Subject: Chuck table for our wafer dicing saw

Hello,

We build dicing saws and need a porous ceramic vacuum chuck table for 200 mm wafers, which arrive on tape in a film frame. Many are thinned to 0.1 mm and dimple over the holes in our present chucks. Nothing wider than 0.1 mm may lie open under the wafer. We need about 200 a year, at around 1,000 euros each.

The blade cuts just into the tape, so the mounted face must stay flat within 20 µm from 10 to 40 °C with the vacuum on. One person changes the chuck by hand, so keep it under 4.5 kg.

These parts of the saw are fixed:
- The steel table is flat within 3 µm. Its central spigot is 40 f7, 3.5 mm high, with an 8 mm vacuum bore.
- Four M5 cap screws on a 215 mm circle go in from above. Their heads must stay below the face.
- The frame has a 250 mm bore. Leave at least 5 mm all round, as we pull it down past the chuck.
- Four frame clamps sit midway between the screws, 7 mm below the face. Each foot is 19 mm wide and reaches in to 108.5 mm from the centre. Its two M3 screws are 10 mm apart, on a line 112 mm out, and enter 4.5 mm.

Working vacuum is 60 to 85 kPa below atmosphere. With the face bare and the pump drawing 100 L/min, our gauge must stay under 30 kPa, or the saw will think a wafer is there. We release the wafer with air at 0.5 bar and flush with deionised water. Water, surfactant and silicon slurry wet everything.

I understand you have a general precision shop with milling, turning, sheet metal, welding, grinding and lapping, and suppliers for castings, mouldings, heat treatment, technical ceramics and standard parts.

Regards,
Process equipment purchasing

## Design

**What the saw asks of the chuck**

At 85 kPa the atmosphere presses on a 200 mm wafer with 0.085 × 31,416 mm² = 2.67 kN. At 60 kPa it is 1.88 kN. Release reverses the load: 0.5 bar under a covered face lifts with 0.05 × 31,416 = 1.57 kN. Flatness is the hard target, because ceramic and metal grow differently between 10 and 40 °C.

**Decisions**

1. **Support the ceramic all over.** A disc carried only at its edge over an open chamber is simpler. At 5 mm thick and 85 kPa it would sag about 0.17 mm even with a rigidly held edge (qa⁴/64D, taking 70 GPa). With an edge free to tilt, it needs about 17 mm of ceramic to stay within 20 µm. I therefore set a 5 mm disc on lands, with narrow air grooves between them.

2. **Bond the disc in.** A loose disc weighs about 0.36 kg and would lift at release. Epoxy holds it on the lands, 0.1 mm thick, and round the wall, 0.15 mm thick. The wall line also closes the porous edge, so the disc breathes only through its top. The price is that a damaged disc cannot be swapped alone.

3. **Porous alumina, 30 µm pores, 40% open.** The pores are under a third of the permitted opening. The largest unsupported span is the 30 mm central well. There the bending stress is about 1.2 × 0.085 × (15/5)² = 0.9 MPa, against a strength of 55 MPa.

4. **A ferritic stainless body, 430.** It grows 10.2e-6/K against alumina's 6.5e-6/K, a difference of 3.7. Austenitic 304, at about 17, would nearly triple the difference, and aluminium is worse. A dense alumina body would match best, but every pocket and hole would need diamond tools and the threads would need inserts. That works against the 1,000 euro aim. Type 430 also holds on a magnetic grinding chuck. It resists rust less well than 304, so it is passivated.

5. **Thickness from the clamp seats: 15 mm.** The pockets take 7 mm. Below them, the M3 holes have 5 mm of thread and a core 6.5 mm deep, leaving 1.5 mm for the drill's point and a closed bottom. Being blind, they let no slurry through to the back. Each extra millimetre of body adds about 0.33 kg, so the mass limit stops the chuck at about 17 mm.

6. **Outside diameter 234 mm.** This leaves 8 mm all round inside the frame. The 10 mm counterbores on the 215 circle keep 4.5 mm of metal outside them and 2.35 mm towards the recess.

**Getting air out from under the disc**

7. Five ring grooves, 4 mm wide and 2 mm deep, lie at 16 mm pitch. No point of the disc's back is more than 6 mm from a groove or the well. Four radial grooves, 32 mm² in total, lead to the well and the 8 mm port.

8. At 100 L/min the port runs at 33 m/s and the radial grooves at about 52 m/s. Straight through the disc the drop is μQt/kA = 1.8e-5 × 1.67e-3 × 0.005 / (1.5e-12 × 0.0314), about 3 kPa. Sideways flow over the lands and losses in the passages should bring the total to about 10 kPa.

**Keeping the middle on the table**

9. Loose, the bonded pair should bow up to about 1.2 µm per kelvin. From lapping at 22 °C to 40 °C that is 22 µm, already over the limit. The rim screws cannot hold the middle, and when cold the middle lifts. So I let the vacuum pull on the back too.

10. A small O-ring round the spigot would seal the port, but it is the wrong size for this. Pull grows with the square of the ring's diameter and the squeezed ring's push only with the diameter. Even a 133 mm ring would only break even at 60 kPa: the vacuum inside it would pull about 0.89 kN, roughly what I estimate the ring would push. I take a standard 183.82 × 2.62 ring. At 60 kPa the vacuum inside it pulls about 1.68 kN against a push of about 1.22 kN, which leaves 0.46 kN to hold the middle. At 85 kPa it pulls 2.38 kN.

11. Four ring grooves and four radial ones, 0.5 mm deep, spread the vacuum over the back, out to 6 mm from the seal groove. A 3 mm notch in the register's wall leads their air past the spigot.

12. The seal groove is 1.965 mm deep, for 25% squeeze, and 3.6 mm wide, so the cord fills about 76% of it. Its 186 mm inner wall stretches the ring 1.2%, which keeps it in place when the chuck is lifted.

13. The register is 40 H8 and 4 mm deep, with a 15° lead 2.5 mm high. Only 1 mm of the spigot engages the straight land, so a tilted chuck does not jam.

**Making 200 a year**

- **Base:** sawn from round bar, rough turned, stress relieved, finish turned and milled. A casting would need machining on every working face anyway, and its pores could leak. Turning asks for radii in the inside corners (0.4 mm). Milling asks for one width for the air grooves and round pocket corners (1.6 mm).
- **Disc:** fired as an oversize plate, because firing shrinkage is not exact, then diamond ground to 200 mm.
- **The two together:** bonding cannot hold microns, so the disc is bonded proud. The back is ground first, then disc and rim as one face, and both sides are lapped. Stock is 0.15 mm on back and rim and 0.3 mm on the disc.
- **Bought:** the FKM O-ring, in a soft 60 Shore A compound to limit its push.

**Order of assembly**

1. Check the disc's airflow; degrease the recess.
2. Spread epoxy with 0.1 mm glass beads on lands, ledge and wall, keeping the grooves clear.
3. Lower the disc, chamfer first, weight it and cure at room temperature.
4. Grind and lap at 22 °C, passivate, flush the pores and recheck the airflow.
5. Stretch the O-ring into the back.
6. Measure flatness and test suction.

**Check against the brief**

- **Flat within 20 µm, 10 to 40 °C:** to be tested at 60 and 85 kPa, at both 10 and 40 °C. At 10 °C the loose pair would bow up to 14 µm. Taken as a plate resting at the screw circle, with a bending stiffness of about 37 kN·m, the chuck is pressed down about 13 µm in the middle by 60 kPa and lifted about 3 µm by the O-ring. That leaves 14 − 13 + 3 = 4 µm. Table 3, back 3, face 5 and an estimated 5 µm from temperature add up to 16 µm at 10 °C. At 40 °C it is the rim that lifts, by up to 22 µm when loose. How much of that the four screws and the vacuum leave between the screws isn't shown, and must be worked out before release. With a 133 mm ring the middle would barely be held at 60 kPa, and the sum could reach 25 µm.
- **Under 4.5 kg:** met, 3.8 kg.
- **Openings under 0.1 mm:** met by the 30 µm grade.
- **Frame gap of 5 mm:** met, 8 mm.
- **Screw heads below the face:** met. A 5 mm head in a 6.5 mm counterbore sits 1.5 mm down.
- **Clamps:** met. The pockets are 20 mm wide and reach in to 107.5 mm, with 5 mm of thread.
- **Bare face under 30 kPa:** to be tested; about 10 kPa expected.
- **Release at 0.5 bar:** to be tested. The lift spreads over about 22,000 mm² of bonded land, 0.07 MPa.
- **Water and slurry:** to be tested on the passivated steel and the epoxy.
- **Cost:** not costed. The steel body, bar stock, single width of air groove and standard seal serve it.

**Weak spots I accept**

- Until the vacuum comes on, the O-ring crowns the face by an estimated 3 µm.
- Beside each counterbore the tape has only about 2.1 mm of dense rim to seal on.
- At 4 N·m each M5 screw pulls about 4 kN on a narrow ring under its head, about 250 MPa. That is at the minimum yield of type 430 steel, about 240 MPa, so the torque must not be raised.
- The back's grooves can get wet and need rinsing and drying at each change.

design.py (build123d, millimetres) builds the pieces and their assembly, and ends with product, the parts list, where each made piece names the folder of its shop programs. Its other words: joins: how the copies of a body hold; order: each copy with the way it comes from, and how far; stands: false if it is held, hung or bolted down; mounted: what a wall, door or bench holds; part_of: the larger machine; carries: the load of its use; yearly: how many are made in a year; spec: the ratings, loads, sizes and flows of such a product; tolerances: datums, sizes and fits that matter, by piece.

FILE: design.py
"""Porous ceramic vacuum chuck table for 200 mm wafers on dicing tape."""
from math import radians, tan

from build123d import *

# Porous disc: the holding face of a wafer chuck 200 (SEMI M1 wafer, 200 x 0.725)
DISC_D = 200
DISC_T = 5
DISC_CHAMFER = 0.6          # leads in and clears the recess corner
BOND = 0.15                 # epoxy line that closes the disc's edge
FILM = 0.1                  # epoxy on the lands and the ledge, set by glass beads in it
POROUS_GRADE = {"name": "porous alumina", "open_porosity": 0.4, "pore_um": 30, "permeability_m2": 1.5e-12,
                "g_per_cm3": 2.3, "bending_mpa": 55}

# Base: z = 0 is its flat back, which bears on the machine's table from the register to the edge
OUTER_D = 234               # passes through the 250 bore of a film frame 200
HEIGHT = 15
EDGE_BREAK = 0.2
RECESS_D = DISC_D + 2 * BOND
RECESS_DEPTH = DISC_T + FILM
ROOT_R = 0.4                # turned inside corners
BACK_CHAMFER = 0.8
LAND_Z = HEIGHT - RECESS_DEPTH

# Stock that comes off the bonded chuck: first the back, then disc and rim as one face
GRIND_STOCK = 0.15          # on the back and the rim
DISC_STOCK = 0.3            # on the disc, which is bonded proud of the rim
LAP_STOCK = 0.03            # the last of both
BONDED = {"after": "bonding and cure", "together": ["Base", "Porous disc"]}

# Register for the machine's spigot, 40 f7 x 3.5; its land is too short to jam when the chuck tilts
REGISTER_D = 40             # H8
REGISTER_DEPTH = 4
LEAD_H = 2.5
LEAD_ANGLE = 15
LEAD_SLOPE = tan(radians(LEAD_ANGLE))

# Vacuum passages under the disc
PORT_D = 8
WELL_D = 30
GROOVE_W = 4
GROOVE_DEPTH = 2
RINGS = 5
RING_FIRST_R = 28
RING_PITCH = 16
SPOKES = 4                  # radial grooves that join the rings to the middle
RING_RADII = [RING_FIRST_R + i * RING_PITCH for i in range(RINGS)]
GROOVE_Z = LAND_Z - GROOVE_DEPTH

# Shallow grooves spread the vacuum over the back, inside the seal. It holds the middle down on the table
# against the bow that steel and alumina take when warm or cold.
BACK_RINGS = 4
BACK_PITCH = 19             # takes the last ring close to the seal
BACK_GROOVE_DEPTH = 0.5
NOTCH_D = 3
BACK_RADII = [RING_FIRST_R + i * BACK_PITCH for i in range(BACK_RINGS)]

# Port seal: ISO 3601-168 O-ring, stretched on the groove's inner wall, which keeps it in when the chuck is lifted
SEAL_ID = 183.82            # wide, so that even at 60 kPa the vacuum pulls more than the ring pushes
SEAL_CORD = 2.62
SQUEEZE = 0.25              # to the back as its stop; 21 to 28% at the limits of cord and groove
GLAND_ID = 186
GLAND_W = 3.6
GLAND_OD = GLAND_ID + 2 * GLAND_W
SEAL_PROUD = SQUEEZE * SEAL_CORD
GLAND_DEPTH = SEAL_CORD - SEAL_PROUD

# Mounting holes for the machine's ISO 4762 M5 screws
BOLTS = 4
BOLT_PCD = 215
BOLT_START = 45
BOLT_HOLE_D = 5.8           # ISO 273 coarse
CBORE_D = 10
CBORE_DEPTH = 6.5
HOLE_CHAMFER = 0.4
CBORE_Z = HEIGHT - CBORE_DEPTH

# Rim pockets with two ISO 261 M3 holes each
POCKETS = 4
POCKET_W = 20
POCKET_REACH = 9.5
POCKET_DEPTH = 7
POCKET_R = 1.6
TAP_D = 3
TAP_PITCH = 0.5
TAP_DEPTH = 5
TAP_X = 112
TAP_SPACING = 10
TAP_CSK_D = 4.4
CORE_D = TAP_D - TAP_PITCH
CORE_DEPTH = TAP_DEPTH + 3 * TAP_PITCH
POCKET_X = OUTER_D / 2 - POCKET_REACH
POCKET_Z = HEIGHT - POCKET_DEPTH

BOLT_PLACES = [(p.position.X, p.position.Y) for p in PolarLocations(BOLT_PCD / 2, BOLTS, BOLT_START)]
TAP_PLACES = [((p * q).position.X, (p * q).position.Y)
              for p in PolarLocations(TAP_X, POCKETS) for q in GridLocations(0, TAP_SPACING, 1, 2)]


def edges_at(part, z):
    return part.edges().filter_by(Plane.XY).filter_by_position(Axis.Z, z - 0.01, z + 0.01)


def circles(part, d, z):
    return edges_at(part, z).filter_by(GeomType.CIRCLE).filter_by(lambda e: abs(2 * e.radius - d) < 0.01)


def grooves(radii):
    with BuildSketch() as net:
        for radius in reversed(radii):
            Circle(radius + GROOVE_W / 2)
            Circle(radius - GROOVE_W / 2, mode=Mode.SUBTRACT)
        with PolarLocations(radii[-1] / 2, SPOKES):
            Rectangle(radii[-1], GROOVE_W)
    return net.sketch


def make_base():
    with BuildPart() as base:
        # Turned body: register with its lead, back, rim and the disc's recess
        with BuildSketch(Plane.XZ):
            Polygon((0, REGISTER_DEPTH), (REGISTER_D / 2, REGISTER_DEPTH), (REGISTER_D / 2, LEAD_H),
                    (REGISTER_D / 2 + LEAD_H * LEAD_SLOPE, 0), (OUTER_D / 2, 0), (OUTER_D / 2, HEIGHT),
                    (RECESS_D / 2, HEIGHT), (RECESS_D / 2, LAND_Z), (0, LAND_Z), align=None)
        revolve(axis=Axis.Z)
        fillet(circles(base, RECESS_D, LAND_Z) + circles(base, REGISTER_D, REGISTER_DEPTH), ROOT_R)
        chamfer(circles(base, OUTER_D, 0), BACK_CHAMFER)

        # Ring grooves, radial grooves, well and port
        with BuildSketch(Plane.XY.offset(LAND_Z)):
            add(grooves(RING_RADII))
            Circle(WELL_D / 2)
        extrude(amount=-GROOVE_DEPTH, mode=Mode.SUBTRACT)
        Hole(PORT_D / 2)

        # Grooves in the back, and the notch that leads their air past the spigot
        with BuildSketch():
            add(grooves(BACK_RADII))
        extrude(amount=BACK_GROOVE_DEPTH, mode=Mode.SUBTRACT)
        with BuildSketch(), Locations((REGISTER_D / 2, 0)):
            Circle(NOTCH_D / 2)
        extrude(amount=REGISTER_DEPTH, mode=Mode.SUBTRACT)

        # Seal groove with broken lips
        with BuildSketch():
            Circle(GLAND_OD / 2)
            Circle(GLAND_ID / 2, mode=Mode.SUBTRACT)
        extrude(amount=GLAND_DEPTH, mode=Mode.SUBTRACT)
        chamfer(circles(base, GLAND_ID, 0) + circles(base, GLAND_OD, 0), EDGE_BREAK)

        # Clamp pockets; the tape is drawn over the broken top edge
        with BuildSketch(Plane.XY.offset(HEIGHT)):
            with PolarLocations(OUTER_D / 2, POCKETS):
                RectangleRounded(2 * POCKET_REACH, POCKET_W, POCKET_R)
        extrude(amount=-POCKET_DEPTH, mode=Mode.SUBTRACT)
        chamfer(base.faces().sort_by(Axis.Z)[-1].outer_wire().edges(), EDGE_BREAK)

        # The tapped holes are blind, so that no slurry runs onto the back
        with Locations((0, 0, POCKET_Z)), Locations(*TAP_PLACES):
            CounterBoreHole(CORE_D / 2, TAP_D / 2, TAP_DEPTH, CORE_DEPTH)
        chamfer(circles(base, TAP_D, POCKET_Z), (TAP_CSK_D - TAP_D) / 2)

        # Mounting holes
        with Locations((0, 0, HEIGHT)), Locations(*BOLT_PLACES):
            CounterBoreHole(BOLT_HOLE_D / 2, CBORE_D / 2, CBORE_DEPTH)
        chamfer(circles(base, CBORE_D, HEIGHT), EDGE_BREAK)
        chamfer(circles(base, BOLT_HOLE_D, CBORE_Z), HOLE_CHAMFER)

        # Chamfers keep burrs off the back and out of the port
        chamfer(circles(base, BOLT_HOLE_D, 0) + circles(base, PORT_D, REGISTER_DEPTH), HOLE_CHAMFER)
    return base.part


def make_porous_disc():
    # Its open pores carry the air; drawn solid
    with BuildPart() as disc:
        with BuildSketch():
            Circle(DISC_D / 2)
        extrude(amount=DISC_T)
        chamfer(circles(disc, DISC_D, 0), DISC_CHAMFER)
    return disc.part


def make_port_seal():
    # The machine's table presses it into the groove; drawn stretched but not squeezed
    with BuildPart() as seal:
        Torus((GLAND_ID + SEAL_CORD) / 2, SEAL_CORD / 2)
    return seal.part


if __name__ == "__main__":
    assembly = Compound(children=[
        Location((0, 0, SEAL_PROUD)) * make_base(),  # Base-1
        Location((0, 0, SEAL_PROUD + LAND_Z + FILM)) * make_porous_disc(),  # Porous disc-1
        Location((0, 0, SEAL_CORD / 2)) * make_port_seal(),  # Port seal-1
    ])

product = {
    "name": "Porous ceramic vacuum chuck table, 200 mm",
    "yearly": 200,
    "part_of": "wafer dicing saw",
    "stands": False,
    "mounted": ["Base-1"],
    "pieces": {
        # Ferritic: it bears the cutting water, holds on a magnetic chuck and grows 10.2e-6/K to alumina's 6.5e-6/K
        "Base": {"folder": "base", "material": "stainless steel 430", "finish": "#706c63 satin stainless steel",
                 "threads": [{"male": False, "d": TAP_D, "pitch": TAP_PITCH,
                              "from": [x, y, POCKET_Z], "to": [x, y, POCKET_Z - TAP_DEPTH]} for x, y in TAP_PLACES]},
        "Porous disc": {"folder": "porous_disc", "material": "ceramic Al2O3", "grade": POROUS_GRADE,
                        "finish": "#969283 matt ceramic"},
        "Port seal": {"bought": f"ORING {SEAL_ID}x{SEAL_CORD}", "material": "rubber FKM", "finish": "black rubber"},
    },
    # Epoxy, cured at room temperature, fills the gaps at the wall and on the lands and the ledge
    "joins": [["Porous disc-1", "Base-1", "glue"],
              ["Port seal-1", "Base-1", "press"]],  # the ring's bore is 2.2 under the wall that it grips
    # The bonded chuck is ground, lapped at 22 C and flushed before the seal goes in
    "order": [
        {"put": ["Base-1"]},
        {"put": ["Porous disc-1"], "from": [0, 0, 1], "travel": 40},
        {"put": ["Port seal-1"], "from": [0, 0, -1], "travel": 20},
    ],
    "carries": [{"on": ["Porous disc-1"], "newtons": 2670}],  # 85 kPa over the wafer
    "spec": {
        "size": [OUTER_D, OUTER_D, HEIGHT + SEAL_PROUD],
        "grams": 3800,  # with the disc's pores
        "wafer": 200,
        "mates": [["Porous disc-1", "wafer chuck 200", [0, 0, SEAL_PROUD + HEIGHT], [0, 0, 1]],
                  ["Base-1", f"PCD {BOLT_PCD}"], ["Base-1", f"M{TAP_D}"],
                  ["Base-1", f"spigot recess {REGISTER_D}", [0, 0, SEAL_PROUD], [0, 0, -1]],
                  ["Base-1", f"vacuum port {PORT_D}", [0, 0, SEAL_PROUD + REGISTER_DEPTH], [0, 0, -1]]],
        "vacuum": ["Base-1", "Porous disc-1", "Port seal-1"],
        "mbar": 160,
        "wetted": ["Base-1", "Porous disc-1", "Port seal-1"],
        "meets": ["deionised water"],
        "range_c": [10, 40],
        "watts": 0,
        # Air enters by the pores of the whole face; its path starts here under the disc
        "flows": [{"of": "air", "bar": -0.85, "bore": GROOVE_DEPTH,
                   "in": list(Vector(RING_RADII[-1], 0, SEAL_PROUD + LAND_Z - GROOVE_DEPTH / 2)
                              .rotate(Axis.Z, 180 / SPOKES)),
                   "out": [0, 0, SEAL_PROUD + REGISTER_DEPTH + 1]}],
    },
    # Back, rim and holding face are measured on the bonded chuck
    "tolerances": {
        "Base": {"general": "ISO 2768-fH",
                 "datums": [[RECESS_D / 2, 0, 0], [-REGISTER_D / 2, 0, LEAD_H + 0.5]],
                 "features": [{"at": [RECESS_D / 2, 0, 0], "place": 0.005, "flatness": 0.003, "ra": 0.2},
                              {"at": [-REGISTER_D / 2, 0, LEAD_H + 0.5], "size": "H8", "ra": 0.8},
                              {"at": [RECESS_D / 2, 0, HEIGHT - DISC_T / 2], "size": "H9", "position": 0.05},
                              {"at": [RECESS_D / 2 + 4, 0, HEIGHT], "place": 0.005, "flatness": 0.005, "ra": 0.4},
                              {"at": [RECESS_D / 2 - 3, 0, LAND_Z], "place": 0.05},
                              {"at": [0, (GLAND_ID + GLAND_W) / 2, GLAND_DEPTH], "place": 0.02, "ra": 0.8}]},
        "Porous disc": {"datums": [[0, 0, DISC_T], [DISC_D / 2, 0, DISC_T / 2]],
                        "features": [{"at": [DISC_D / 2, 0, DISC_T / 2], "size": "h9"},
                                     {"at": [0, 0, DISC_T], "place": 0.005, "flatness": 0.005, "ra": 1.6}]},
    },
}
